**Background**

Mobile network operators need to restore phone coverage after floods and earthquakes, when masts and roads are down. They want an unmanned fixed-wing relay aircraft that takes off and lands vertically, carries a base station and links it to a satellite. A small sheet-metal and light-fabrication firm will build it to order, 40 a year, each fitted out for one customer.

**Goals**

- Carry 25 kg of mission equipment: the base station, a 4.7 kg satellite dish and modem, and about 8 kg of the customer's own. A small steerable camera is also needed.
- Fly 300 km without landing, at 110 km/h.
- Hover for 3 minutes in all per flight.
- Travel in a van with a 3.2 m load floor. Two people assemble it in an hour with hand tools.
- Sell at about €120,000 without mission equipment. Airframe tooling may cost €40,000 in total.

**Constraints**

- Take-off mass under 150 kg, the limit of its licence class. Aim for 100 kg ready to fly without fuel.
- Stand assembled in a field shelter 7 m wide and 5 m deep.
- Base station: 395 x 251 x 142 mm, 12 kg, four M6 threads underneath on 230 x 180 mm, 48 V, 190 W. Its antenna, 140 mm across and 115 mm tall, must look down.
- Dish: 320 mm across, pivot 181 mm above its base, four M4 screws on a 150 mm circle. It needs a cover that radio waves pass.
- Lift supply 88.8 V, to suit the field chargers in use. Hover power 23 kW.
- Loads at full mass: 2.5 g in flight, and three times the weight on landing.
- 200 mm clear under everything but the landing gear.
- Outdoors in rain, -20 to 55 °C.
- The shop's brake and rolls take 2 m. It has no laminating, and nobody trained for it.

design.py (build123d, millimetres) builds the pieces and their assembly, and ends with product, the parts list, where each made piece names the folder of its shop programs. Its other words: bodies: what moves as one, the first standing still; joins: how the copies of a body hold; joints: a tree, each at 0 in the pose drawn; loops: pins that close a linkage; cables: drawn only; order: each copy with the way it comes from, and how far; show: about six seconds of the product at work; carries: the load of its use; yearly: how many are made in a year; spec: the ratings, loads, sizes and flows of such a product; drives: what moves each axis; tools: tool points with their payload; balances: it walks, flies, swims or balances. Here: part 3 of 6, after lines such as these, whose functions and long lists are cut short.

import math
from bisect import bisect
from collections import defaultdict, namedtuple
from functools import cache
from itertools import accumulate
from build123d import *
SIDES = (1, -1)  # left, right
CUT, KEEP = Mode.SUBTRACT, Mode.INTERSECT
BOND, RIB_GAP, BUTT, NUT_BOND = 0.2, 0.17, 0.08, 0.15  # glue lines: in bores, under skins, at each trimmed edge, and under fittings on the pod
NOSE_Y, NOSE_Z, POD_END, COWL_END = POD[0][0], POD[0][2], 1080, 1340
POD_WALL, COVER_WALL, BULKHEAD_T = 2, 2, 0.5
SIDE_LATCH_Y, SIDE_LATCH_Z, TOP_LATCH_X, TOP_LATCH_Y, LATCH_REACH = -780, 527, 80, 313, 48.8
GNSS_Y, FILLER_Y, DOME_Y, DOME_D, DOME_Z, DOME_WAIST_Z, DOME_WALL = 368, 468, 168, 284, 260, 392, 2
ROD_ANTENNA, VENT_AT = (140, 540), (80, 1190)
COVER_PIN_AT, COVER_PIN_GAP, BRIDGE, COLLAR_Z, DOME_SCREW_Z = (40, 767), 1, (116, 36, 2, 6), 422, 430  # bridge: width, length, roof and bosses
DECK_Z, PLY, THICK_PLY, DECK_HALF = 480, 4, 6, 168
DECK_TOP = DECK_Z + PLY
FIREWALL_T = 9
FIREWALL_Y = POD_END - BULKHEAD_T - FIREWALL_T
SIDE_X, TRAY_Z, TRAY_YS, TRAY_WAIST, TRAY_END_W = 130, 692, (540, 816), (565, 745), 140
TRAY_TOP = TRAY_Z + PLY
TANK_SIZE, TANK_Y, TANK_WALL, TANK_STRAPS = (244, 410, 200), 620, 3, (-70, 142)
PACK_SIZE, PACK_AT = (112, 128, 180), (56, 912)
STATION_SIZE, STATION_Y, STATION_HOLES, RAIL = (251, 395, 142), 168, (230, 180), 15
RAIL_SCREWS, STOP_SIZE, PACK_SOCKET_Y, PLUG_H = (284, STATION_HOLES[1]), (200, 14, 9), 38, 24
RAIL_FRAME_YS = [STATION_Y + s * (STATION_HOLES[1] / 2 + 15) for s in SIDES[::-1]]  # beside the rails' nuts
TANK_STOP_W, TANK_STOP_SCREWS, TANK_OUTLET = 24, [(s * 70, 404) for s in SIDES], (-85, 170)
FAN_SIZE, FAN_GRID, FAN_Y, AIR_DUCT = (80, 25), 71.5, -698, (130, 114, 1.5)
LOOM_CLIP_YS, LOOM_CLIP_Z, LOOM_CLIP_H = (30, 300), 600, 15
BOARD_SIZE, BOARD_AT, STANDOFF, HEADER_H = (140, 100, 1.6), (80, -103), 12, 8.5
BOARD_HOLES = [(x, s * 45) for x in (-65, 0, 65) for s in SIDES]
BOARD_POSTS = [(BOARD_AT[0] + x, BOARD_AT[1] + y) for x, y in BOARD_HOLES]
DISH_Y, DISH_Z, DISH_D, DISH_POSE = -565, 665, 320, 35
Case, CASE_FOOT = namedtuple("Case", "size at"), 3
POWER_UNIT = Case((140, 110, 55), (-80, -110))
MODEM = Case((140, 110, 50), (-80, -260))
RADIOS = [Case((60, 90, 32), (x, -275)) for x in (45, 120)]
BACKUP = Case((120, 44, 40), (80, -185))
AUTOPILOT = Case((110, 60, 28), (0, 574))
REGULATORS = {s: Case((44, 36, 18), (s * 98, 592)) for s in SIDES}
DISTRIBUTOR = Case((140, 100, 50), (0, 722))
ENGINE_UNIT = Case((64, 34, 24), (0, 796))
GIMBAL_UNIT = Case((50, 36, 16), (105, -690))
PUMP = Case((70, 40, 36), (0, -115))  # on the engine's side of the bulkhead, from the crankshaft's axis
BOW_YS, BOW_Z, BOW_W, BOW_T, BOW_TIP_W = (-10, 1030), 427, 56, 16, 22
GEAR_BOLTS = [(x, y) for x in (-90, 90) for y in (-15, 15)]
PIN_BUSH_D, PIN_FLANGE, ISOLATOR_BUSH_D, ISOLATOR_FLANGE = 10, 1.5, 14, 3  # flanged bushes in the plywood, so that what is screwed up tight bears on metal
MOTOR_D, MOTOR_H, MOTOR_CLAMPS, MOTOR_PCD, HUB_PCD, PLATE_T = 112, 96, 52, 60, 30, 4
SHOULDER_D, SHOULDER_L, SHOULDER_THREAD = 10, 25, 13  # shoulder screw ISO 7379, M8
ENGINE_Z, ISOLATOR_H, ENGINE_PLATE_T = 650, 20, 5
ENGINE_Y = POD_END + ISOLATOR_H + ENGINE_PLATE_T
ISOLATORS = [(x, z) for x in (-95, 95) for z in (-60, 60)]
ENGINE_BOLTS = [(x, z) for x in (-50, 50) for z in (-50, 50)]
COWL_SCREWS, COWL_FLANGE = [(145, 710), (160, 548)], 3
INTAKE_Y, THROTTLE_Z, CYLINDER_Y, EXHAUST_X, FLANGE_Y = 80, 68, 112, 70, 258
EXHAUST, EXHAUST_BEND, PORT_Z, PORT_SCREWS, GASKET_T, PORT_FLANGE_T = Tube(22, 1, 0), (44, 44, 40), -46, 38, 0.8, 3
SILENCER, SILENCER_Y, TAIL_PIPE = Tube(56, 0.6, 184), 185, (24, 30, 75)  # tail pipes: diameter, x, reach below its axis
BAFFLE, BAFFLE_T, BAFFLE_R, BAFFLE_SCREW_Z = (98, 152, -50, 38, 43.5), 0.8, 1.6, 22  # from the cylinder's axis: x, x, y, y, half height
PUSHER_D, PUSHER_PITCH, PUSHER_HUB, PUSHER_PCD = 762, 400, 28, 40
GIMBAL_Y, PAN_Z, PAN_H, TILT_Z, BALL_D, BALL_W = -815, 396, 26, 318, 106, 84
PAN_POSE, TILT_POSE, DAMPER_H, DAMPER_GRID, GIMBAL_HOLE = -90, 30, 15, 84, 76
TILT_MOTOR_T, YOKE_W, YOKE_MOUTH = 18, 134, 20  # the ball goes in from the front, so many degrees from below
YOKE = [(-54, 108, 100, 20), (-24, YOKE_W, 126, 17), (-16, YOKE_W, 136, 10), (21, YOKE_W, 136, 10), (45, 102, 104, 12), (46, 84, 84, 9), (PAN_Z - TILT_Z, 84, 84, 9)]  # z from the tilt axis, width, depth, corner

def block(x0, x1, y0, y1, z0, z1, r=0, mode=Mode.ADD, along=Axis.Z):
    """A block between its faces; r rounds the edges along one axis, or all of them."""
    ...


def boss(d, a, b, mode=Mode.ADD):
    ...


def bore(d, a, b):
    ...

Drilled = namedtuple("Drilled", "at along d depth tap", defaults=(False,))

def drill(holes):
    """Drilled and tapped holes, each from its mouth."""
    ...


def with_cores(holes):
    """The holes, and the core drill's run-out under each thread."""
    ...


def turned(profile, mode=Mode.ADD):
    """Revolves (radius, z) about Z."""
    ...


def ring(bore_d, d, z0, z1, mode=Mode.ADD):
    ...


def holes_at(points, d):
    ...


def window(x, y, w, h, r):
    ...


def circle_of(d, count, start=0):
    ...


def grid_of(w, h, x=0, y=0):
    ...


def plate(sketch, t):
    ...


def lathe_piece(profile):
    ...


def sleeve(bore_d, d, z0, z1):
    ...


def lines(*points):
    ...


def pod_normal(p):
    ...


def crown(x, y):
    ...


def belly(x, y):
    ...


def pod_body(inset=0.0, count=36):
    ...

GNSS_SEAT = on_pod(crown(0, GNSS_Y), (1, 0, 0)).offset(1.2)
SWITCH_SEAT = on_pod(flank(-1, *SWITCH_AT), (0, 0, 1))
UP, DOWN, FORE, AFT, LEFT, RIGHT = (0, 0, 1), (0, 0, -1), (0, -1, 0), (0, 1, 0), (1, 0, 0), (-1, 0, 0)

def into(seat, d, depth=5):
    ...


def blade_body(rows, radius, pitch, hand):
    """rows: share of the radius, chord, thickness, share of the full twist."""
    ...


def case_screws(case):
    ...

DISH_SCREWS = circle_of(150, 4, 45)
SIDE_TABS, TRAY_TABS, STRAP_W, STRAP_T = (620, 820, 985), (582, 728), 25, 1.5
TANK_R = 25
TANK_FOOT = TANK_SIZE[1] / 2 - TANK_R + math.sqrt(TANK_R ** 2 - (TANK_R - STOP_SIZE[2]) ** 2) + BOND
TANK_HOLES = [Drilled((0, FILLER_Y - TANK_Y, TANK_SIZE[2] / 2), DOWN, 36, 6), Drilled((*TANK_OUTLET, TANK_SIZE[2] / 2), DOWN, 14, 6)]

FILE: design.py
def strap(half, top, r):
    """Webbing round a load and through the deck."""
    with BuildPart() as part:
        for grow, mode in ((STRAP_T, Mode.ADD), (0, CUT)):
            with BuildSketch(Plane.XZ) as loop:
                with Locations((0, (top - PLY) / 2)):
                    Rectangle(2 * (half + grow), top + PLY + 2 * grow)
                fillet(loop.vertices().group_by(Axis.Y)[-1], r + grow)
            extrude(amount=STRAP_W / 2, both=True, mode=mode)
    return part.part


FILLER_Z = crown(0, FILLER_Y + 24).Z + BUTT
FILLER_NUT_Z = FILLER_Z - 7
FILLER = [(13, -112), (14.2, -112), (15, -110), (15, 0), (24, 0), (24, 3), (18, 3), (18, 19), (17, 20), (13, 20)]


@cache
def make_tank_strap():
    return strap(TANK_SIZE[0] / 2, TANK_SIZE[2], TANK_R)


@cache
def make_pack_strap():
    return strap(PACK_AT[0] + PACK_SIZE[0] / 2, PACK_SIZE[2], 6)


@cache
def make_filler_neck():
    return lathe_piece(FILLER)


@cache
def make_filler_nut():
    return lathe_piece([(15, -8), (18, -8), (18, -1.5), (24, -1.5), (24, 0), (15, 0)])


@cache
def make_filler_pad():
    """Gives the filler's nut a level seat under the crown.."""
    with BuildPart() as part:
        boss(52, (0, FILLER_Y, FILLER_NUT_Z), (0, FILLER_Y, FILLER_Z))
        add(pod_body(POD_WALL + BUTT), mode=KEEP)
        drill([Drilled((0, FILLER_Y, FILLER_NUT_Z), UP, 30.5, 10)])
        block(-4, 4, FILLER_Y - 30, FILLER_Y + 30, FILLER_NUT_Z + 3, FILLER_Z, mode=CUT)  # room for the seam's bead of glue
    return part.part


@cache
def make_tank_grommet():
    return lathe_piece([(14.4, -6), (17.5, -6), (19.2, -3), (18, -3), (18, 0), (22, 0), (22, 3), (14.4, 3)])


@cache
def make_outlet_grommet():
    return lathe_piece([(4.6, -6), (6.5, -6), (8, -3), (7, -3), (7, 0), (9, 0), (9, 2), (4.6, 2)])


@cache
def make_tank_outlet():
    return lathe_piece([(1.5, -18), (3, -18), (3, -10), (4.5, -10), (5.6, -6), (5, -6), (5, 2), (7, 2), (7, 14), (3, 14), (3, 22), (1.5, 22)])


@cache
def make_fuel_pick_up():
    return drilled_round([(1.5, 0), (3, 0), (3, 6), (6, 6), (6, 28), (1.5, 28)], [Drilled((6, 0, 24), RIGHT, 4, 12)])


@cache
def make_filler_cap():
    with BuildPart() as part:
        turned([(18, 6), (24, 6), (24, 28), (19, 35), (0, 35), (0, 20), (18, 20)])
        with Locations((0, 0, 20)), PolarLocations(26, 10):
            Cylinder(4, 32, mode=CUT)
    return part.part


# ---------------------------------------------------------------- equipment
def cased(case, fins=0):
    w, length, h = case.size
    with BuildPart() as part:
        block(-w / 2, w / 2, -length / 2, length / 2, 0, h, 5)
        chamfer(part.faces().sort_by(Axis.Z)[-1].edges(), 1.5)
        if fins:
            with Locations((0, 0, h)), GridLocations((w - 16) / fins, 0, fins, 1):
                Box(4, length - 16, 12, mode=CUT)
        for s in SIDES:
            block(s * (w / 2 - 10), s * (w / 2 + 6), -5, 5, CASE_FOOT, h + 1, 3, CUT)
            bore(4.5, (s * (w / 2 - 5), 0, 0), (s * (w / 2 - 5), 0, h))
    return part.part


@cache
def make_power_unit():
    return cased(POWER_UNIT, 14)


@cache
def make_satellite_modem():
    return cased(MODEM, 12)


@cache
def make_data_radio():
    return cased(RADIOS[0], 6)


@cache
def make_backup_battery():
    return cased(BACKUP)


@cache
def make_autopilot():
    return cased(AUTOPILOT)


@cache
def make_lift_distributor():
    return cased(DISTRIBUTOR)


@cache
def make_engine_control_unit():
    return cased(ENGINE_UNIT, 6)


@cache
def make_fuel_pump():
    return cased(PUMP)


@cache
def make_servo_regulator():
    return cased(REGULATORS[1])


@cache
def make_gimbal_controller():
    return cased(GIMBAL_UNIT)


@cache
def make_master_switch():
    with BuildPart() as part:
        block(-16, 16, -10, 10, -28, -2, 2)
        turned([(0, -2), (9, -2), (9, 0), (6, 0), (6, 10), (2, 10), (2, 16), (4.5, 17), (4.5, 28), (0, 28)])
    return part.part


@cache
def make_arming_plug():
    with BuildPart() as part:
        block(-18, 18, -7, 7, 0, 30, 4, along=Axis.Y)
        block(-11, 11, -8, 8, 14, 25, 3, CUT, Axis.Y)
    return part.part


@cache
def make_lift_battery():
    w, length, h = PACK_SIZE
    with BuildPart() as part:
        block(-w / 2, w / 2, -length / 2, length / 2, 0, h, 6, along=Axis.Y)
        drill([Drilled((0, s * PACK_SOCKET_Y, h), DOWN, 10.3, 16) for s in SIDES])
    return part.part


@cache
def make_battery_plug():
    return lathe_piece([(0, -15), (4.5, -15), (5.15, -14), (5.15, 0), (11, 0), (11, 14), (7, PLUG_H), (0, PLUG_H)])


@cache
def make_bay_fan():
    size, t = FAN_SIZE
    with BuildPart() as part:
        block(-size / 2, size / 2, -size / 2, size / 2, 0, t, 4)
        ring(36, size - 4, 0, t - 2, CUT)
        for d in (37, 51, 65):
            ring(d, d + 11, t - 2, t, CUT)
        with Locations((0, 0, t - 1)), PolarLocations(28, 4, 45):
            Box(24, 3, 2)
        with Locations((0, 0, 11)), PolarLocations(26, 7):
            Box(19.5, 22, 1.2, rotation=(45, 0, 0))
        drill([Drilled((x, y, t), DOWN, 4.5, t) for x, y in grid_of(FAN_GRID, FAN_GRID)])
    return part.part


@cache
def make_loom_clip():
    with BuildPart() as part:
        block(-10, 10, -6, 6, -2, 0, 2)
        block(-4, 4, -3, 3, -6, 0)
        boss(21, (-4, 0, -LOOM_CLIP_H), (4, 0, -LOOM_CLIP_H))
        bore(18, (-5, 0, -LOOM_CLIP_H), (5, 0, -LOOM_CLIP_H))
    return part.part


STATION_TAPS = [Drilled((x, y, 0), UP, 6, 14, True) for x, y in grid_of(*STATION_HOLES)]


@cache
def make_base_station():
    w, length, h = STATION_SIZE
    with BuildPart() as part:
        block(-w / 2, w / 2, -length / 2, length / 2, 0, h, 14)
        with Locations((0, 0, h)), GridLocations(13, 0, 17, 1):
            Box(9, length, 80, mode=CUT)
        drill(STATION_TAPS)
    return part.part


@cache
def make_power_board():
    with BuildSketch() as sketch:
        Rectangle(*BOARD_SIZE[:2])
        holes_at(BOARD_HOLES, 3.2)
    return plate(sketch.sketch, BOARD_SIZE[2])


@cache
def make_board_standoff():
    with BuildSketch() as sketch:
        RegularPolygon(2.75, 6, major_radius=False)
        Circle(1.5, mode=CUT)
    return plate(sketch.sketch, STANDOFF)


DISH_H = DISH_Z - DECK_TOP


@cache
def make_dish_pedestal():
    with BuildPart() as part:
        turned([(0, 0), (82, 0), (82, CASE_FOOT), (62, CASE_FOOT), (55, 12), (55, 20), (20, 20), (20, 30), (0, 30)])
        block(-22, 22, 50, 112, 0, 19, 10)  # azimuth motor and belt case
        drill([Drilled((x, y, 0), UP, 4.5, CASE_FOOT) for x, y in DISH_SCREWS])
    return part.part


@cache
def make_dish_turntable():
    with BuildPart() as part:
        ring(40.1, 130, 20.1, 30)
        for s in SIDES:
            with BuildSketch(Plane.YZ.offset(s * 44)):
                Polygon((-5, 29), (45, 29), (60, 100), (14, DISH_H + 6), (-10, DISH_H - 10), (18, 100), align=None)
                with Locations((0, DISH_H)):
                    Circle(17)
            extrude(amount=4, both=True)
        boss(36, (-42, 38, 85), (42, 38, 85))  # elevation motor
        with BuildSketch(Plane.YZ.offset(48)):  # belt case
            SlotCenterPoint((19, (85 + DISH_H) / 2), (0, DISH_H), 32)
        extrude(amount=9)
        bore(12.1, (-48, 0, DISH_H), (48, 0, DISH_H))
    return part.part


@cache
def make_dish_reflector():
    r, back, depth = DISH_D / 2, 24, 42
    with BuildPart() as part:
        with BuildSketch(Plane.XZ):
            with BuildLine():
                Bezier((0, back), (r / 2, back), (r, back + depth))
                Bezier((0, back + 3), (r / 2, back + 3), (r, back + depth + 3))
                Line((0, back), (0, back + 3))
                Line((r, back + depth), (r, back + depth + 3))
            make_face()
        revolve()
        turned([(0, back), (14, back), (8, 115), (26, 128), (26, 131), (0, 131)])  # feed and subreflector
        block(-39.8, 39.8, -26, 26, -22, back + 2.5, 6)  # transceiver
        boss(12, (-47.9, 0, 0), (47.9, 0, 0))
    return part.part


# ---------------------------------------------------------------- fittings on the pod
@cache
def make_cover_latch():
    with BuildPart() as part:
        block(-7, 12, -8, 8, 0, 1.5, 2)
        block(6, 12, -8, 8, 1, 9)
        block(-30, 14, -8, 8, 8, 10.5, 3)  # lever
        block(8, LATCH_REACH + 12.5, -10, 10, 5, 7.5, 4)  # wire loop
        block(15, LATCH_REACH + 10, -7.5, 7.5, 4, 8, 2, CUT)
        bore(3.2, (0, 0, -1), (0, 0, 2))
        bore(8, (0, 0, 2), (0, 0, 12))
    return part.part


@cache
def make_latch_keeper():
    with BuildPart() as part:
        block(-6, 10, -6, 6, 0, 1.5, 2)
        block(6, 10, -4, 4, 1, 11)
        bore(3.2, (0, 0, -1), (0, 0, 2))
    return part.part


@cache
def make_hatch_receptacle():
    return lathe_piece([(4, -9), (6.5, -9), (6.5, -1), (9, -1), (9, 0), (4, 0)])


@cache
def make_hatch_fastener():
    with BuildPart() as part:
        turned([(0, -12), (3, -12), (4, -10), (4, 0), (15, 0), (14, 5), (0, 7)])
        block(-19, 19, -4, 4, 3, 17, 3, along=Axis.Y)
    return part.part


@cache
def make_gnss_pad():
    """Levels the crown under the antenna.."""
    with BuildPart() as part:
        boss(92, GNSS_SEAT.origin, GNSS_SEAT.offset(-8).origin)
        add(pod_body(-NUT_BOND), mode=CUT)
        drill([into(GNSS_SEAT, 16.4)])
    return part.part


@cache
def make_gnss_antenna():
    with BuildPart() as part:
        Cylinder(48, 15, align=(Align.CENTER, Align.CENTER, Align.MIN))
        fillet(part.faces().sort_by(Axis.Z)[-1].edges(), 11)
        boss(16, (0, 0, -12), (0, 0, 0))
    return part.part


@cache
def make_rod_antenna():
    out = pod_normal(belly(*ROD_ANTENNA))
    with BuildPart() as part:
        turned([(0, -122), (8, -122), (10, -119), (10, -7), (6, -7), (6, 9), (0, 9)])
        boss(28, (0, 0, 0), out * 4)
    return part.part


@cache
def make_relay_antenna():
    return lathe_piece([(0, -115), (45, -115), (6, -14), (6, -4), (70, -4), (70, -1), (20, -1), (20, 0), (8, 0), (8, 14), (0, 14)])


DOME_SEATS = [Plane((x, DOME_Y + y, DOME_SCREW_Z), z_dir=(x, y, 0)) for x, y in circle_of(DOME_D, 4, 45)]


@cache
def make_belly_radome():
    with BuildPart() as part:
        with BuildSketch(Plane((0, DOME_Y, DOME_WAIST_Z), x_dir=LEFT, z_dir=FORE)):
            for inset, mode in ((0, Mode.ADD), (DOME_WALL, CUT)):
                r = DOME_D / 2 - inset
                bowl = Edge.make_ellipse(r, DOME_WAIST_Z - DOME_Z - inset, start_angle=270, end_angle=360)
                add(Face(Wire([bowl, *lines((r, 0), (r, 80), (0, 80), (0, DOME_Z + inset - DOME_WAIST_Z))])), mode=mode)
        revolve(axis=Axis((0, DOME_Y, 0), UP))
        add(pod_body(-BOND), mode=CUT)
        drill([Drilled((0, DOME_Y, DOME_Z), UP, 4, 3), *(into(seat, 3.4) for seat in DOME_SEATS)])  # drain and screws
    return part.part


@cache
def make_radome_collar():
    with BuildPart() as part:
        with BuildSketch(Plane((0, DOME_Y, COLLAR_Z))):
            Circle(DOME_D / 2 - 2.25)
            Circle(DOME_D / 2 - 9, mode=CUT)
        extrude(amount=50)
        add(pod_body(-NUT_BOND), mode=CUT)
        drill([into(seat, 4, 12) for seat in DOME_SEATS])
    return part.part


@cache
def make_pitot_tube():
    return lathe_piece([(1, -14), (5, -14), (5, 0), (11, 0), (11, 8), (7, 12), (7, 26), (4, 28), (4, 136), (2, 140), (1, 140)])


STREAMER_AT = 42


@cache
def make_pitot_cover():
    with BuildPart() as part:
        turned([(3.85, 30), (10, 30), (11, 150), (8, 155), (0, 155), (0, 142), (3.85, 142)])
        block(-2, 2, -22, -8, STREAMER_AT - 6, STREAMER_AT + 6)
    return part.part


@cache
def make_streamer_ring():
    with BuildPart() as part:
        with BuildSketch():
            with Locations((0, -40)):
                SlotOverall(36, 14, rotation=90)
                SlotOverall(31, 9, rotation=90, mode=CUT)
            with Locations((0, -71)):
                Circle(15)
                Circle(12, mode=CUT)
        extrude(amount=1.2, both=True)
    return part.part


@cache
def make_streamer():
    with BuildPart() as part:
        block(-0.75, 0.75, -265, -86, -11, 11)
    return part.part


# ---------------------------------------------------------------- engine
ISOLATOR_TAP = [Drilled((0, 0, ISOLATOR_H), DOWN, 6, 9, True)]


@cache
def make_engine_isolator():
    return lathe_piece([(0, -16), (3, -16), (3, 0), (15, 0), (15, 3), (12, 10), (15, 17), (15, ISOLATOR_H), (3, ISOLATOR_H), (3, 11), (0, 11)])


@cache
def make_engine_plate():
    with BuildSketch() as sketch:
        RectangleRounded(220, 142, 14)
        holes_at(ISOLATORS + ENGINE_BOLTS, 6.6)
        Circle(48, mode=CUT)
        for s in SIDES:
            window(s * 82, 0, 32, 76, 10)
    return plate(sketch.sketch, ENGINE_PLATE_T)


CASE_HOLES = [Drilled((x, 0, z), AFT, 6, 14, True) for x, z in ENGINE_BOLTS]
FLANGE_HOLES = [Drilled((x, FLANGE_Y, z), FORE, 5, 14, True) for x, z in circle_of(PUSHER_PCD, 6)]


@cache
def make_engine_crankcase():
    with BuildPart() as part:
        block(-42, 42, 54, 165, -42, 42, 12, along=Axis.Y)
        block(-59, 59, 48, 56, -59, 59, 9, along=Axis.Y)
        add(Solid.make_cone(38, 24, 76, Plane((0, 165, 0), z_dir=AFT)))
        for x, z in ENGINE_BOLTS:
            boss(15, (x, 0, z), (x, 50, z))
        boss(40, (0, INTAKE_Y, 40), (0, INTAKE_Y, 92))
        bore(30, (0, INTAKE_Y, 20), (0, INTAKE_Y, 92))
        bore(5.1, (-21, INTAKE_Y, THROTTLE_Z), (21, INTAKE_Y, THROTTLE_Z))
        bore(70, (0, 72, 0), (0, 152, 0))
        bore(20.1, (0, 40, 0), (0, 250, 0))
        drill(CASE_HOLES)
    return part.part


PORT_HOLES = [Drilled((EXHAUST_X + s * PORT_SCREWS / 2, 0, PORT_Z), UP, 5, 10, True) for s in SIDES]
HEAD_HOLES = [Drilled((BAFFLE[1], 0, s * BAFFLE_SCREW_Z), RIGHT, 5, 12, True) for s in SIDES]


def port_sketch(d):
    with BuildSketch() as sketch:
        SlotOverall(PORT_SCREWS + 15, 32)
        holes_at([(s * PORT_SCREWS / 2, 0) for s in SIDES], 5.5)
        Circle(d / 2, mode=CUT)
    return sketch.face()


@cache
def make_exhaust_flange():
    return plate(port_sketch(EXHAUST.d + 0.2), PORT_FLANGE_T)


@cache
def make_exhaust_gasket():
    return plate(port_sketch(EXHAUST.d - 2), GASKET_T)


@cache
def make_wedge_lock_washer():
    return sleeve(5.4, 9, 0, 1.8)


@cache
def make_engine_cylinder():
    with BuildPart() as part:
        block(42, 50, -34, 34, -30, 30, 6, along=Axis.X)
        boss(60, (48, 0, 0), (146, 0, 0))
        for x in range(88, 146, 7):
            block(x, x + 2.5, -44, 44, -42, 42, 14, along=Axis.X)
        block(EXHAUST_X - 26, EXHAUST_X + 26, -16, 16, PORT_Z, -20, 12)
        boss(18, (146, 0, 0), (178, 0, 0))  # spark plug and cap
        for hole in HEAD_HOLES:
            boss(12, hole.at, (140, 0, hole.at[2]))
        bore(52, (42, 0, 0), (132, 0, 0))
        bore(EXHAUST.d - 2, (EXHAUST_X, 0, 0), (EXHAUST_X, 0, PORT_Z))
        drill(PORT_HOLES + HEAD_HOLES)
    return part.part


BAFFLE_HOLES = [Drilled((x, 0, BAFFLE_T), DOWN, d, 2) for x, d in ((0, 24), (BAFFLE_SCREW_Z, 5.5), (-BAFFLE_SCREW_Z, 5.5))]


@cache
def make_cylinder_baffle():
    """Keeps the cooling air between the fins, and their heat off the cowl."""
    inner, outer, front, rear, half = BAFFLE
    with BuildPart() as part:
        block(-half - BAFFLE_T, half + BAFFLE_T, front, rear, -100, BAFFLE_T, BAFFLE_R + BAFFLE_T, along=Axis.Y)
        block(-half, half, front, rear, -100, 0, BAFFLE_R, CUT, Axis.Y)
        block(-100, 100, front, rear, -100, inner - outer, mode=CUT)
        drill(BAFFLE_HOLES)
    return part.part


@cache
def make_engine_crankshaft():
    with BuildPart() as part:
        boss(20, (0, 8, 0), (0, 245, 0))
        for y in (84, 106, 128):
            boss(64, (0, y, 0), (0, y + 12, 0))
        boss(60, (0, 241.2, 0), (0, FLANGE_Y, 0))
        boss(12, (0, FLANGE_Y, 0), (0, FLANGE_Y + 20, 0))  # propeller pilot 12, 6 x M5 on 40
        drill(FLANGE_HOLES)
    return part.part


@cache
def make_generator_stator():
    return sleeve(26, 86, 16, 48)


@cache
def make_generator_bell():
    return lathe_piece([(10, 8), (50, 8), (50, 44), (43.5, 44), (43.5, 13), (10, 13)])


@cache
def make_air_filter():
    with BuildPart() as part:
        turned([(15, 0), (22, 0), (22, 12), (27, 14), (27, 50), (24, 53), (0, 53), (0, 48), (15, 48)])
        with Locations((0, 0, 32)), PolarLocations(27, 20):
            Box(6, 3, 28, mode=CUT)
    return part.part


@cache
def make_throttle_servo():
    with BuildPart() as part:
        block(20, 52, -20, 12, -26, 10, 2, along=Axis.X)
        bore(5.1, (20, 0, 0), (32, 0, 0))
    return part.part


@cache
def make_throttle_butterfly():
    with BuildPart() as part:
        Cylinder(14.7, 1.2)
        boss(5, (-22, 0, 0), (31.9, 0, 0))
        boss(9, (-23, 0, 0), (-20.2, 0, 0))
    return part.part


@cache
def make_exhaust_pipe():
    drop, r, tail = EXHAUST_BEND
    with BuildPart() as part:
        with BuildLine():
            FilletPolyline((0, 0, 0), (0, 0, -drop - r), (0, r + tail, -drop - r), radius=r)
        with BuildSketch():
            Circle(EXHAUST.d / 2)
            Circle(EXHAUST.d / 2 - EXHAUST.wall, mode=CUT)
        sweep()
    return part.part


@cache
def make_silencer():
    (d, wall, length), (pipe, x, reach) = SILENCER, TAIL_PIPE
    with BuildPart() as part:  # its baffles are left out
        boss(d, (-length / 2, 0, 0), (length / 2, 0, 0))
        for s in SIDES:
            boss(pipe, (s * x, 0, 0), (s * x, 0, -reach))
        bore(d - 2 * wall, (wall - length / 2, 0, 0), (length / 2 - wall, 0, 0))
        for s in SIDES:
            bore(pipe - 2 * wall, (s * x, 0, 0), (s * x, 0, -reach))
            bore(EXHAUST.d + 0.1, (s * EXHAUST_X, 0, 0), (s * EXHAUST_X, -d, 0))
    return part.part


PUSHER_BLADE = [(0.05, 36, 18, 0.1), (0.16, 46, 16, 0.6), (0.3, 60, 12, 1), (0.5, 62, 9, 1), (0.7, 54, 7, 1), (0.88, 40, 4, 1), (1, 20, 2, 1)]


@cache
def make_pusher_propeller():
    with BuildPart() as part:
        Cylinder(33, PUSHER_HUB)
        with PolarLocations(0, 2, 90):
            add(blade_body(PUSHER_BLADE, PUSHER_D / 2, PUSHER_PITCH, 1))
        drill([Drilled((x, y, PUSHER_HUB / 2), DOWN, d, PUSHER_HUB) for (x, y), d in (((0, 0), 12.1), *((p, 5.3) for p in circle_of(PUSHER_PCD, 6)))])
    return part.part


@cache
def make_pusher_clamp_plate():
    with BuildSketch() as sketch:
        Circle(30)
        Circle(6.5, mode=CUT)
        holes_at(circle_of(PUSHER_PCD, 6), 5.5)
    return plate(sketch.sketch, PLATE_T)


# ---------------------------------------------------------------- camera gimbal
DAMPER_TAPS = [Drilled((0, 0, 0), UP, 4, 7, True), Drilled((0, 0, DAMPER_H), DOWN, 4, 7, True)]
POST_H = DECK_TOP + DAMPER_H - PAN_Z - PAN_H
POST_PCD, PAN_PCD, TILT_PCD, GIMBAL_PLATE_T = 57, 36, 24, 2
TILT_SCREWS = circle_of(TILT_PCD, 3, 30)
PAN_LEAD = circle_of(34, 1, 60)[0]
GIMBAL_POST = [(6.3, 0), (33, 0), (33, POST_H), (24, POST_H), (24, 4), (6.3, 4)]
POST_HOLES = [*(Drilled((x, y, POST_H), DOWN, 3, 10, True) for x, y in circle_of(POST_PCD, 3)), *(Drilled((x, y, 0), UP, 3.4, 5) for x, y in circle_of(PAN_PCD, 3)), Drilled((*PAN_LEAD, 0), UP, 5, 5)]
PAN_STATOR_HOLES = [Drilled((x, y, PAN_H), DOWN, 3, 6, True) for x, y in circle_of(PAN_PCD, 3)]

PAN_ROTOR_HOLES = [Drilled((x, y, 0), UP, 3, 6, True) for x, y in circle_of(PAN_PCD, 3)]
TILT_STATOR_HOLES = [Drilled((x, y, TILT_MOTOR_T), DOWN, 3, 5, True) for x, y in TILT_SCREWS]
TILT_ROTOR_HOLES = [Drilled((x, y, 0), UP, 3, 5, True) for x, y in TILT_SCREWS]


def drilled_round(profile, holes):
    with BuildPart() as part:
        turned(profile)
        drill(holes)
    return part.part


@cache
def make_gimbal_damper():
    return drilled_round([(0, 0), (7.5, 0), (7.5, 2), (6, 7.5), (7.5, 13), (7.5, DAMPER_H), (0, DAMPER_H)], DAMPER_TAPS)


@cache
def make_gimbal_post():
    return drilled_round(GIMBAL_POST, with_cores(POST_HOLES))


@cache
def make_pan_motor_stator():
    return drilled_round([(6.5, 7.1), (27, 7.1), (27, 19), (33, 19), (33, PAN_H), (6.5, PAN_H)], PAN_STATOR_HOLES)


@cache
def make_pan_motor_rotor():
    return drilled_round([(6.5, 0), (33, 0), (33, 18.5), (27.05, 18.5), (27.05, 7), (6.5, 7)], PAN_ROTOR_HOLES)


@cache
def make_tilt_motor_stator():
    return drilled_round([(3, 5.6), (18, 5.6), (18, 14), (21, 14), (21, TILT_MOTOR_T), (3, TILT_MOTOR_T)], TILT_STATOR_HOLES)


@cache
def make_tilt_motor_rotor():
    return drilled_round([(3, 0), (21, 0), (21, 13.5), (18.05, 13.5), (18.05, 5.5), (3, 5.5)], TILT_ROTOR_HOLES)


@cache
def make_slip_ring():
    return lathe_piece([(0, -18), (6.2, -18), (6.2, 0), (12, 0), (12, 2.5), (0, 2.5)])


@cache
def make_gimbal_plate():
    with BuildSketch() as sketch:
        RectangleRounded(DAMPER_GRID + 18, DAMPER_GRID + 18, 9)
        holes_at(grid_of(DAMPER_GRID, DAMPER_GRID), 4.5)
        holes_at(circle_of(POST_PCD, 3), 3.4)
        Circle(20, mode=CUT)
    return plate(sketch.sketch, GIMBAL_PLATE_T)


YOKE_TOP, CHEEK_X, TRUNNION_SCREW_Y = PAN_Z - TILT_Z, BALL_W / 2 + TILT_MOTOR_T, 11


@cache
def make_gimbal_yoke():
    def octagon(z, w, depth, corner):
        with BuildSketch(Plane.XY.offset(z)) as sketch:
            Rectangle(w, depth)
            chamfer(sketch.vertices(), corner)
        return sketch.sketch.face()

    half, r, side = YOKE_W / 2, BALL_D / 2 + 2, BALL_W / 2 + 1
    with BuildPart() as room:  # for ball and motor, and the camera's field of view
        with BuildSketch():
            SlotCenterPoint((0, -60), (0, 0), 2 * r)
            split(bisect_by=Plane.YZ)
        revolve(axis=Axis.Y)
        block(-side, side, -150, 70, -70, 70, mode=KEEP)
        block(-side + 4, side - 4, -150, 22, -90, -20)
        block(0, CHEEK_X, -150, 22, -22, 22, 21, along=Axis.X)
    with BuildPart() as part:
        loft([octagon(*row) for row in YOKE], ruled=True)
        add(room.part.rotate(Axis.X, YOKE_MOUTH), mode=CUT)
        block(-33, 33, -33, 33, 20, YOKE_TOP - 4, 12, CUT)
        block(-side, side, -30, 62, -22, 22, 6, CUT)
        for s in SIDES:  # the cheeks are hollow beside the bearings
            block(5 - half, half - 7, s * 27, s * 59, -20, 20, 6, CUT)
        bore(7, (26, 0, 53), (59, 0, 19))  # for the motor's leads
        bore(12.2, (-half - 1, 0, 0), (0, 0, 0))
        drill([Drilled((-half, s * TRUNNION_SCREW_Y, 0), LEFT, 2.3, 10) for s in SIDES])
        bore(11, (30, 0, 59), (45, 0, 59))
        block(half - 3, half + 1, -42, -16, -6, -1, 2, CUT, Axis.X)  # card slot
        block(half - 14, half, -14, 14, 33, 50, 3, CUT)  # finger notch in the shoulder
        for y, z in TILT_SCREWS:
            bore(3.4, (CHEEK_X - 1, y, z), (half, y, z))
            bore(8, (CHEEK_X + 4, y, z), (half, y, z))
        drill([Drilled((0, 0, YOKE_TOP), DOWN, 13, 5), *(Drilled((x, y, YOKE_TOP), DOWN, 3.4, 5) for x, y in circle_of(PAN_PCD, 3))])
    return part.part


CAMERA_SIZE, WINDOW_D, WINDOW_Y, CUP_H = (40, 66, 42), 40, -46, 6.5
CAMERA_TAPS = [Drilled((7, -5, s * CAMERA_SIZE[2] / 2), (0, 0, -s), 3, 5, True) for s in SIDES]
BALL_SCREWS = [(5.5, s * 38) for s in SIDES]
BEARING_CUP = [(8.25, 0), (11, 0), (11, CUP_H), (9.8, CUP_H), (9.51, CUP_H - 0.3), (9.51, 1.5), (8.25, 1.5)]  # bearing 6800


def ball_half(side):
    with BuildPart() as part:
        Sphere(BALL_D / 2, rotation=(0, 90, 0))
        block(0, side * BALL_W / 2, WINDOW_Y - 2, 60, -60, 60, mode=KEEP)
        add(Solid.make_sphere(BALL_D / 2 - 2.5, Plane.YZ, angle1=-90) & Solid.make_box(BALL_W - 8, 120, 120, Plane((4 - BALL_W / 2, WINDOW_Y + 4, -60))), mode=CUT)
        for z in SIDES:  # the camera is screwed between these ribs
            block(0, side * 14, -11, 11, z * (CAMERA_SIZE[2] / 2 + 0.1), z * 49.6)
        bore(WINDOW_D - 5, (0, -60, 0), (0, -38, 0))
        bore(WINDOW_D + 0.4, (0, WINDOW_Y - 0.1, 0), (0, WINDOW_Y + 2.1, 0))
        if side > 0:
            bore(6, (30, 0, 0), (50, 0, 0))
            for y, z in TILT_SCREWS:
                bore(3.4, (30, y, z), (50, y, z))
            for tap, (y, z) in zip(CAMERA_TAPS, BALL_SCREWS):
                mouth, out = Vector(tap.at), -Vector(tap.along)
                bore(3.4, mouth, mouth + out * 5)
                bore(6.2, mouth + out * 4, mouth + out * 40)
                bore(2.3, (0, y, z), (9, y, z))
        else:
            for y, z in BALL_SCREWS:
                bore(3.2, (0, y, z), (-4, y, z))
                bore(6.2, (-3, y, z), (-50, y, z))
            boss(28, (-BALL_W / 2, 0, 0), (8.5 - BALL_W / 2, 0, 0))
            bore(22.3, (-BALL_W / 2, 0, 0), (CUP_H - BALL_W / 2, 0, 0))
            bore(16.5, (-50, 0, 0), (-30, 0, 0))
    return part.part


TRUNNION = [(3, 0), (15, 0), (15, 2), (6, 2), (6, 2 + (YOKE_W - BALL_W) / 2), (4.985, 2 + (YOKE_W - BALL_W) / 2), (4.985, 32), (4.5, 32.5), (3, 32.5)]  # journal 10 e7, a slip fit in the 6800
TRUNNION_HOLES = [Drilled((s * TRUNNION_SCREW_Y, 0, 0), UP, 3.2, 3) for s in SIDES]


@cache
def make_camera_ball_motor_half():
    return ball_half(1)


@cache
def make_camera_ball_bearing_half():
    return ball_half(-1)


@cache
def make_tilt_bearing_cup():
    return lathe_piece(BEARING_CUP)


@cache
def make_tilt_trunnion():
    return drilled_round(TRUNNION, TRUNNION_HOLES)


@cache
def make_tilt_bearing_outer_ring():
    return sleeve(13, 19, 0, 5)


@cache
def make_tilt_bearing_inner_ring():
    return sleeve(10, 12.9, 0, 5)


@cache
def make_camera_window():
    return lathe_piece([(0, 0), (WINDOW_D / 2, 0), (WINDOW_D / 2, 2), (0, 2)])


@cache
def make_camera():
    w, length, h = CAMERA_SIZE
    with BuildPart() as part:
        block(-w / 2, w / 2, -length / 2 + 8, length / 2, -h / 2, h / 2, 3, along=Axis.Y)
        boss(34, (0, -length / 2 + 8, 0), (0, WINDOW_Y + 6, 0))
        drill(CAMERA_TAPS)
    return part.part


# ---------------------------------------------------------------- standard parts
CAP_HEADS = {4: (7, 3), 5: (8.5, 4), 6: (10, 5), 8: (13, 6)}  # head, key
BUTTON_HEADS = {3: (5.7, 1.65, 2), 4: (7.6, 2.2, 2.5), 5: (9.5, 2.75, 3), 6: (10.5, 3.3, 4), 8: (14, 4.4, 5)}


def headed(profile, top, key, depth):
    with BuildPart() as part:
        turned(profile)
        with BuildSketch(Plane.XY.offset(top)):
            RegularPolygon(key / 2, 6, major_radius=False)
        extrude(amount=-depth, mode=CUT)
    return part.part


def cap_screw(d, length):
    head, key = CAP_HEADS[d]
    return headed([(0, -length), (d / 2, -length), (d / 2, 0), (head / 2, 0), (head / 2, d), (0, d)], d, key, d / 2)


def button_screw(d, length, sizes=None):
    head, h, key = sizes or BUTTON_HEADS[d]
    return headed([(0, -length), (d / 2, -length), (d / 2, 0), (head / 2, 0), (head / 2, 0.3 * h), (0.3 * head, h), (0, h)], h, key, 0.6 * h)


@cache
def make_lock_nut():
    with BuildPart() as part:
        with BuildSketch():
            RegularPolygon(5, 6, major_radius=False)
            Circle(3, mode=CUT)
        extrude(amount=5.2)
        ring(6, 9, 5.2, 7)
    return part.part


@cache
def make_keeper_nut():
    with BuildSketch() as sketch:
        RegularPolygon(2.75, 6, major_radius=False)
        Circle(1.5, mode=CUT)
    return plate(sketch.sketch, 2.4)


ANCHOR_NUTS = {3: (14, 5), 4: (16, 5), 5: (19, 7.5), 6: (22, 9)}  # base, height


def anchor_nut(d):
    base, h = ANCHOR_NUTS[d]
    return lathe_piece([(d / 2, 0), (base / 2, 0), (base / 2, d / 4), (d / 2 + 2, d / 4), (d / 2 + 2, h), (d / 2, h)])


@cache
def make_anchor_nut_m3():
    return anchor_nut(3)


@cache
def make_anchor_nut_m4():
    return anchor_nut(4)


@cache
def make_anchor_nut_m5():
    return anchor_nut(5)


@cache
def make_anchor_nut_m6():
    return anchor_nut(6)


@cache
def make_washer():
    return sleeve(6.4, 12, 0, 1.6)


@cache
def make_tapping_screw():
    return button_screw(2.9, 9.5, (5.6, 2.2, 2))


@cache
def make_cowl_screw():
    return button_screw(2.9, 16, (5.6, 2.2, 2))


@cache
def make_screw_m3x8():
    return button_screw(3, 8)


@cache
def make_camera_screw():
    return button_screw(3, 8)


@cache
def make_latch_screw():
    return button_screw(3, 8)


@cache
def make_screw_m4x8():
    return button_screw(4, 8)


@cache
def make_screw_m4x10():
    return button_screw(4, 10)


@cache
def make_screw_m4x12():
    return button_screw(4, 12)


@cache
def make_screw_m4x20():
    return button_screw(4, 20)


@cache
def make_screw_m4x35():
    return button_screw(4, 35)


@cache
def make_screw_m5x12():
    return button_screw(5, 12)


@cache
def make_screw_m6x12():
    return button_screw(6, 12)


@cache
def make_screw_m6x16():
    return button_screw(6, 16)


@cache
def make_screw_m6x25():
    return button_screw(6, 25)


@cache
def make_screw_m6x30():
    return button_screw(6, 30)


@cache
def make_blade_bolt():
    r, tip = SHOULDER_D / 2 - 0.02, -SHOULDER_L - SHOULDER_THREAD  # shoulder f9
    return headed([(0, tip), (4, tip), (4, -SHOULDER_L), (r, -SHOULDER_L), (r, 0), (8, 0), (8, 7), (0, 7)], 7, 5, 4)


@cache
def make_wing_set_screw():
    return headed([(0, -16), (1.9, -16), (2.5, -15.4), (2.5, 0), (0, 0)], 0, 2.5, 3)


@cache
def make_exhaust_screw():
    return cap_screw(5, 12)


@cache
def make_clamp_screw():
    return cap_screw(4, 40)


@cache
def make_seat_screw():
    return cap_screw(4, 12)


@cache
def make_hub_screw():
    return cap_screw(5, 45)


@cache
def make_pusher_screw():
    return cap_screw(5, 40)


@cache
def make_long_lock_screw():
    return cap_screw(5, 35)


@cache
def make_short_lock_screw():
    return cap_screw(5, 20)


@cache
def make_front_boom_bolt():
    return cap_screw(8, 100)


@cache
def make_rear_boom_bolt():
    return cap_screw(8, 90)


@cache
def make_bow_bolt():
    return cap_screw(6, 75)


# ---------------------------------------------------------------- assembly: places, order, joins and joints
PLACES, BODIES = defaultdict(list), defaultdict(list, airframe=[])
ORDER, JOINS, JOINTS, LOOPS, DRIVES, CABLES = [], [], [], [], [], []
FRAME = "airframe"
HAND = {1: "Left", -1: "Right"}
HERE = Location()


def point(place, p=(0, 0, 0)):
    return [round(v, 4) for v in (place * Pos(*p)).position]


def way(place, d=UP):
    return [round(v, 6) for v in (place * Pos(*d)).position - place.position]


def facing(p, d):
    """A place at p whose z points along d."""
    return Plane(p, z_dir=d).location


def copy(name, place, body=FRAME):
    PLACES[name].append(place)
    label = f"{name}-{len(PLACES[name])}"
    if body != FRAME:
        BODIES[body].append(label)
    return label


def step(steps, labels, come=None, travel=100, **how):
    steps.append({"put": labels, **({"from": list(come), "travel": travel} if come else {}), **how})


def put(steps, name, place, come=None, travel=100, body=FRAME, glue=(), **how):
    label = copy(name, place, body)
    step(steps, [label], come, travel, **how)
    join(label, "glue", *glue)
    return label


def join(label, kind, *others):
    JOINS.extend([label, other, kind] for other in others)


def fasten(steps, name, places, body=FRAME, travel=40, **how):
    """Screws, nuts or washers, each along its own axis."""
    batches = defaultdict(list)
    for place in places:
        batches[tuple(way(place))].append(copy(name, place, body))
    for come, labels in batches.items():
        step(steps, labels, None if how else come, travel, **how)
    return [label for labels in batches.values() for label in labels]


def nuts(steps, places, **how):
    fasten(steps, "Washer", places, travel=20, **how)
    fasten(steps, "Lock nut", [p * Pos(0, 0, 1.6) for p in places], travel=20, **how)


def fit(steps, name, group, come=None, travel=100, **how):
    """A group that was built aside."""
    steps.append({"group": name, "steps": group})
    step(steps, ["@" + name], come, travel, **how)


def hinge(name, on, moves, at, axis, limits=None):
    JOINTS.append({"name": name, "type": "hinge", "on": on, "moves": moves, "at": list(at), "axis": list(axis), **({"range": list(limits)} if limits else {})})


def drive(joint, fixed, moving, rated, peak, speed):
    DRIVES.append({"joint": joint, "by": [fixed, moving], "rated": rated, "peak": peak, "speed": speed, "brake": False})


def upright(x, z=0):
    """For a flat piece whose x runs aft and whose thickness runs to the left from x."""
    return Plane((x, 0, z), x_dir=AFT, z_dir=LEFT).location


def crosswise(y, z=0):
    """For a flat piece that stands across the aircraft, its thickness running forward from y."""
    return Pos(0, y, z) * Plane.XZ.location


def anchor_nuts(steps, d, base, places, **how):
    for nut in fasten(steps, f"Anchor nut M{d}", places, **how):
        join(nut, "glue", base)


def nuts_under(steps, d, deck, spots, z=DECK_Z):
    anchor_nuts(steps, d, deck, [facing((x, y, z), DOWN) for x, y in spots])


def inserts(steps, piece, places, body=FRAME):
    for insert in fasten(steps, "Threaded insert", places, body):
        join(insert, "press", piece)  # knurled and set with heat


DECK_CASES = [("Power unit", POWER_UNIT), ("Satellite modem", MODEM), ("Backup battery", BACKUP), *(("Data radio", radio) for radio in RADIOS)]
TRAY_CASES = [("Autopilot", AUTOPILOT), ("Engine control unit", ENGINE_UNIT), ("Lift distributor", DISTRIBUTOR), *(("Servo regulator", case) for case in REGULATORS.values())]
TANK_AT = Pos(0, TANK_Y, DECK_TOP + TANK_SIZE[2] / 2)
OUTLET_AT = TANK_AT * Pos(*TANK_HOLES[1].at)
PICK_UP_AT = facing((0, TANK_Y + 70, DECK_TOP + TANK_WALL + 28), DOWN)
FAN_AT = Pos(0, FAN_Y, DECK_TOP)
PUMP_AT = Plane((PUMP.at[0], POD_END, ENGINE_Z + PUMP.at[1]), x_dir=LEFT, z_dir=AFT).location
SWITCH_BASE = SWITCH_SEAT.offset(-POD_WALL - BOND - BUTT).location


def by_the_bay(y, lift=2):
    """The way out of the pod from y: forward to the open bay, then up."""
    return [[0, 0, lift], [0, -380 - y, 0], [0, 0, 500]]


def build_centre_section():
    steps, tray_steps = [], []
    deck = put(steps, "Tank deck", Pos(0, 0, DECK_Z))
    anchor_nuts(steps, 6, deck, [Pos(x, BOW_YS[1] + y, DECK_TOP) for x, y in GEAR_BOLTS])
    nuts_under(steps, 4, deck, TANK_STOP_SCREWS)
    for y in (TANK_Y + TANK_FOOT + STOP_SIZE[1] / 2, *(PACK_AT[1] + s * (PACK_SIZE[1] / 2 + BOND + STOP_SIZE[1] / 2) for s in SIDES)):
        put(steps, "Deck stop", Pos(0, y, DECK_TOP), UP, glue=[deck])
    put(steps, "Tank stop", Pos(0, 0, DECK_TOP), UP)
    fasten(steps, "Screw M4x20", [Pos(x, y, DECK_TOP + STOP_SIZE[2]) for x, y in TANK_STOP_SCREWS])
    tank = put(steps, "Fuel tank", TANK_AT, UP)
    x, y, _ = OUTLET_AT.position - PICK_UP_AT.position
    join(put(steps, "Fuel pick-up", PICK_UP_AT, path=[[0, 0, 10], [x, y, 0], [0, 0, 250]]), "rests", tank)
    join(grommet := put(steps, "Outlet grommet", OUTLET_AT, UP, 40), "snap", tank)
    join(put(steps, "Tank outlet", OUTLET_AT, UP, 40), "press", grommet)
    join(put(steps, "Tank grommet", TANK_AT * Pos(*TANK_HOLES[0].at), UP), "snap", tank)
    for y in TANK_STRAPS:
        join(put(steps, "Tank strap", Pos(0, TANK_Y + y, DECK_TOP), in_place="wound"), "tie", tank, deck)  # threaded through the deck and shut by hook and loop
    tray = put(tray_steps, "Avionics tray", Pos(0, 0, TRAY_Z))
    nuts_under(tray_steps, 4, tray, [spot for _, case in TRAY_CASES for spot in case_screws(case)], TRAY_Z)
    longerons = [put(tray_steps, "Longeron", upright(s * (SIDE_X + THICK_PLY / 2) - THICK_PLY / 2), (s, 0, 0), glue=[deck, tray]) for s in SIDES]
    fit(steps, "avionics tray", tray_steps, UP, 280)
    firewall = put(steps, "Firewall", crosswise(FIREWALL_Y + FIREWALL_T, ENGINE_Z), AFT, glue=[deck, *longerons])
    for bush in fasten(steps, "Isolator bush", [facing((x, FIREWALL_Y - ISOLATOR_FLANGE, ENGINE_Z + z), AFT) for x, z in ISOLATORS], path=[[0, -30, 0], [0, 0, 250]]):
        join(bush, "glue", firewall)
    anchor_nuts(steps, 4, firewall, [facing((x, FIREWALL_Y, ENGINE_Z + z), FORE) for x, z in case_screws(PUMP)])
    return steps, deck, longerons, firewall


def build_payload_deck(shell):
    steps = []
    deck = put(steps, "Payload deck", Pos(0, 0, DECK_Z))
    anchor_nuts(steps, 6, deck, [Pos(x, BOW_YS[0] + y, DECK_TOP) for x, y in GEAR_BOLTS])
    nuts_under(steps, 6, deck, grid_of(*RAIL_SCREWS, 0, STATION_Y))
    nuts_under(steps, 4, deck, [spot for _, case in DECK_CASES for spot in case_screws(case)])
    fasten(steps, "Board standoff", [Pos(x, y, DECK_TOP) for x, y in BOARD_POSTS])
    fasten(steps, "Screw M3x8, thread lock", [facing((x, y, DECK_Z), DOWN) for x, y in BOARD_POSTS])
    for letter, y in zip("EF", RAIL_FRAME_YS):
        put(steps, f"Pod frame {letter}", crosswise(y + THICK_PLY / 2, DECK_Z), DOWN, glue=[deck, *shell])
    return steps, deck


def mount_case(steps, name, case, z, **how):
    put(steps, name, Pos(*case.at, z), None if how else UP, 400, **how)
    fasten(steps, "Screw M4x12", [Pos(x, y, z + CASE_FOOT) for x, y in case_screws(case)], travel=400, **how)


def equip_pod(steps):
    """All of it goes in and comes out through the bay or the hatch."""
    for cases, z in ((DECK_CASES, DECK_TOP), (TRAY_CASES, TRAY_TOP)):
        for name, case in cases:
            mount_case(steps, name, case, z)
    mount_case(steps, "Gimbal controller", GIMBAL_UNIT, DECK_TOP)
    put(steps, "Bay fan", FAN_AT, UP, 400)
    fasten(steps, "Screw M4x35", [FAN_AT * Pos(x, y, FAN_SIZE[1]) for x, y in grid_of(FAN_GRID, FAN_GRID)], travel=400)
    put(steps, "Master switch", SWITCH_BASE, glue=["Right pod shell-1"], path=[list(SWITCH_SEAT.z_dir * -80), [0, 0, 400]])  # sealant and a bulkhead nut
    put(steps, "Power board", Pos(*BOARD_AT, DECK_TOP + STANDOFF), UP, 400)
    fasten(steps, "Screw M3x8, thread lock", [Pos(x, y, DECK_TOP + STANDOFF + BOARD_SIZE[2]) for x, y in BOARD_POSTS], travel=400)
    group = []
    put(group, "Base station", Pos(0, STATION_Y, DECK_TOP + RAIL))
    step(group, [copy("Payload rail", Pos(0, STATION_Y + s * STATION_HOLES[1] / 2, DECK_TOP + RAIL / 2)) for s in SIDES], DOWN)
    fasten(group, "Screw M6x25, thread lock", [facing((x, y, DECK_TOP), DOWN) for x, y in grid_of(*STATION_HOLES, 0, STATION_Y)])
    fit(steps, "base station", group, path=[[0, 0, 64], [0, -110, 0], [0, 0, 500]])
    fasten(steps, "Screw M6x30", [Pos(x, y, DECK_TOP + RAIL) for x, y in grid_of(*RAIL_SCREWS, 0, STATION_Y)], path=[[0, 0, 90], [0, -110, 0], [0, 0, 400]])
    base = Pos(0, DISH_Y, DECK_TOP)
    dish = [copy("Dish pedestal", base), copy("Dish turntable", base, "dish turntable"), copy("Dish reflector", Pos(0, DISH_Y, DISH_Z) * Rot(90 - DISH_POSE, 0, 0), "dish")]
    step(steps, dish, UP, 400)
    for x, y in DISH_SCREWS:
        put(steps, "Screw M4x12", base * Pos(x, y, CASE_FOOT), path=[[0, 0, 20], [math.copysign(125, x), 0, 0], [0, 0, 400]])
    hinge("dish azimuth", FRAME, "dish turntable", point(base, (0, 0, 25)), UP)
    hinge("dish elevation", "dish turntable", "dish", (0, DISH_Y, DISH_Z), RIGHT, (10 - DISH_POSE, 90 - DISH_POSE))
    drive("dish azimuth", *dish[:2], 1.5, 3, 60)
    drive("dish elevation", *dish[1:], 1.5, 3, 60)


PAN_AT = Pos(0, GIMBAL_Y, PAN_Z)
YOKE_AT = Pos(0, GIMBAL_Y, TILT_Z) * Rot(0, 0, PAN_POSE)
BALL_AT = YOKE_AT * Rot(TILT_POSE, 0, 0)


def build_nose_deck():
    steps, post_steps = [], []
    deck = put(steps, "Nose deck", Pos(0, 0, DECK_Z))
    dampers = grid_of(DAMPER_GRID, DAMPER_GRID, 0, GIMBAL_Y)
    fasten(steps, "Gimbal damper", [Pos(x, y, DECK_TOP) for x, y in dampers])
    fasten(steps, "Screw M4x10, thread lock", [facing((x, y, DECK_Z), DOWN) for x, y in dampers])
    post_at, top = PAN_AT * Pos(0, 0, PAN_H), DECK_TOP + DAMPER_H + GIMBAL_PLATE_T
    post = put(post_steps, "Gimbal post", post_at)
    motor = [copy("Pan motor stator", PAN_AT), copy("Pan motor rotor", PAN_AT * Rot(0, 0, PAN_POSE), "camera yoke")]
    step(post_steps, motor, DOWN)
    fasten(post_steps, "Screw M3x8, thread lock", [post_at * Pos(x, y, 4) for x, y in circle_of(PAN_PCD, 3)], travel=100)
    put(post_steps, "Slip ring", post_at * Pos(0, 0, 4), UP, 120, glue=[post])
    put(post_steps, "Gimbal plate", post_at * Pos(0, 0, POST_H), UP)
    fasten(post_steps, "Screw M3x8, thread lock", [Pos(x, GIMBAL_Y + y, top) for x, y in circle_of(POST_PCD, 3)])
    fit(steps, "gimbal post", post_steps, UP, 150)
    fasten(steps, "Screw M4x8, thread lock", [Pos(x, y, top) for x, y in dampers])
    hinge("camera pan", FRAME, "camera yoke", point(PAN_AT), UP)
    drive("camera pan", *motor, 0.2, 0.5, 60)
    nuts_under(steps, 4, deck, [(x, DISH_Y + y) for x, y in DISH_SCREWS] + grid_of(FAN_GRID, FAN_GRID, 0, FAN_Y) + case_screws(GIMBAL_UNIT))
    put(steps, "Air duct", HERE, DOWN, glue=[deck])
    return steps, deck


def build_camera(steps):
    put(steps, "Gimbal yoke", YOKE_AT, DOWN, body="camera yoke")
    fasten(steps, "Screw M3x8, thread lock", [YOKE_AT * facing((x, y, YOKE_TOP - 4), DOWN) for x, y in circle_of(PAN_PCD, 3)], "camera yoke", 130)
    ball, out, back = [], way(BALL_AT, LEFT), way(BALL_AT, RIGHT)
    half = put(ball, "Camera ball motor half", BALL_AT, body="camera")
    motor = [copy("Tilt motor stator", YOKE_AT * upright(BALL_W / 2), "camera yoke"), copy("Tilt motor rotor", BALL_AT * upright(BALL_W / 2), "camera")]
    step(ball, motor, out)
    fasten(ball, "Screw M3x8, thread lock", [BALL_AT * facing((BALL_W / 2 - 4, y, z), RIGHT) for y, z in TILT_SCREWS], "camera", 60)
    put(ball, "Camera", BALL_AT, back, body="camera")
    fasten(ball, "Camera screw, nylon patch", [BALL_AT * facing(tap.at, -Vector(tap.along)) * Pos(0, 0, 4) for tap in CAMERA_TAPS], "camera")
    put(ball, "Camera window", BALL_AT * facing((0, WINDOW_Y, 0), AFT), back, body="camera", glue=[half])
    other = put(ball, "Camera ball bearing half", BALL_AT, back, body="camera")
    fasten(ball, "Tapping screw", [BALL_AT * facing((-3, y, z), RIGHT) for y, z in BALL_SCREWS], "camera", 60)
    cup = put(ball, "Tilt bearing cup", BALL_AT * facing((CUP_H - BALL_W / 2, 0, 0), RIGHT), back, body="camera", glue=[other])
    rings = [copy("Tilt bearing outer ring", BALL_AT * upright(-BALL_W / 2), "camera"), copy("Tilt bearing inner ring", BALL_AT * upright(-BALL_W / 2), "camera yoke")]
    step(ball, rings, back)
    join(rings[0], "glue", cup)
    fit(steps, "camera ball", ball, way(YOKE_AT * Rot(YOKE_MOUTH, 0, 0), FORE), 150)
    fasten(steps, "Screw M3x8, thread lock", [YOKE_AT * facing((CHEEK_X + 4, y, z), LEFT) for y, z in TILT_SCREWS], "camera yoke")
    put(steps, "Tilt trunnion", YOKE_AT * upright(-YOKE_W / 2 - 2), back, 50, "camera yoke", glue=rings[1:])  # pushed in by hand, with a weak retaining compound
    fasten(steps, "Tapping screw", [YOKE_AT * facing((-YOKE_W / 2 - 2, s * TRUNNION_SCREW_Y, 0), RIGHT) for s in SIDES], "camera yoke")
    hinge("camera tilt", "camera yoke", "camera", point(YOKE_AT), back, (TILT_POSE - 110, TILT_POSE + 20))
    drive("camera tilt", *motor, 0.2, 0.35, 60)


ENGINE_AT = Pos(0, ENGINE_Y, ENGINE_Z)


def build_engine(steps):
    put(steps, "Fuel pump", PUMP_AT, AFT)
    fasten(steps, "Screw M4x20", [facing((x, POD_END + CASE_FOOT, ENGINE_Z + z), AFT) for x, z in case_screws(PUMP)], travel=80)
    fasten(steps, "Engine isolator", [facing((x, POD_END, ENGINE_Z + z), AFT) for x, z in ISOLATORS])
    group, axial, throttle_at = [], ENGINE_AT * facing((0, 0, 0), AFT), ENGINE_AT * Pos(0, INTAKE_Y, THROTTLE_Z)
    case, crank = copy("Engine crankcase", ENGINE_AT), copy("Engine crankshaft", ENGINE_AT, "pusher")
    cylinders = [copy("Engine cylinder", ENGINE_AT * Pos(0, CYLINDER_Y, 0) * Rot(0, 0, turn)) for turn in (0, 180)]
    throttle = [copy("Throttle servo", throttle_at), copy("Throttle butterfly", throttle_at, "throttle")]
    step(group, [case, crank, *cylinders, *throttle, copy("Generator stator", axial), copy("Generator bell", axial, "pusher"), copy("Air filter", ENGINE_AT * Pos(0, INTAKE_Y, 92))])
    put(group, "Engine plate", ENGINE_AT * crosswise(0), FORE)
    fasten(group, "Screw M6x16, thread lock", [ENGINE_AT * facing((x, -ENGINE_PLATE_T, z), FORE) for x, z in ENGINE_BOLTS])
    exhaust, ports = [], [ENGINE_AT * Pos(s * EXHAUST_X, CYLINDER_Y, PORT_Z - GASKET_T) for s in SIDES]
    can = put(exhaust, "Silencer", ENGINE_AT * Pos(0, SILENCER_Y, PORT_Z - GASKET_T - sum(EXHAUST_BEND[:2])))
    for port in ports:
        join(put(exhaust, "Exhaust pipe", port, FORE), "weld", can, put(exhaust, "Exhaust flange", port * Pos(0, 0, -PORT_FLANGE_T), UP))
        put(group, "Exhaust gasket", port, DOWN)
    fit(group, "exhaust", exhaust, DOWN)
    seats = [port * facing((k * PORT_SCREWS / 2, 0, -PORT_FLANGE_T), DOWN) for port in ports for k in SIDES]
    for s in SIDES:
        head = ENGINE_AT * Pos(s * BAFFLE[1], CYLINDER_Y, 0) * Rot(0, 90 * s, 0)
        put(group, "Cylinder baffle", head, (s, 0, 0))
        seats += [head * Pos(k * BAFFLE_SCREW_Z, 0, BAFFLE_T) for k in SIDES]
    fasten(group, "Wedge lock washer", seats)
    fasten(group, "Exhaust screw", [seat * Pos(0, 0, 1.8) for seat in seats])
    fit(steps, "engine", group, AFT)
    fasten(steps, "Screw M6x12, thread lock", [ENGINE_AT * facing((x, 0, z), AFT) for x, z in ISOLATORS])
    for s in SIDES:
        cowl = put(steps, f"{HAND[s]} cowl", HERE, (s, 0, 0), 250)
        fasten(steps, "Cowl screw", [facing((s * x, POD_END + COWL_FLANGE, z), AFT) for x, z in COWL_SCREWS], travel=250)
        put(steps, "Cowl vent", Pos(crown(s * VENT_AT[0], VENT_AT[1])), UP, glue=[cowl])
    put(steps, "Pusher propeller", ENGINE_AT * crosswise(FLANGE_Y + PUSHER_HUB / 2), AFT, body="pusher")
    face = FLANGE_Y + PUSHER_HUB + PLATE_T
    put(steps, "Pusher clamp plate", ENGINE_AT * crosswise(face), AFT, body="pusher")
    fasten(steps, "Pusher screw, thread lock", [ENGINE_AT * facing((x, face, z), AFT) for x, z in circle_of(PUSHER_PCD, 6)], "pusher", 60)
    hinge("pusher", FRAME, "pusher", point(ENGINE_AT, (0, 200, 0)), FORE)
    hinge("throttle", FRAME, "throttle", point(throttle_at), LEFT, (0, 80))
    drive("pusher", case, crank, 16, 18, 39000)
    drive("throttle", *throttle, 0.5, 0.8, 300)
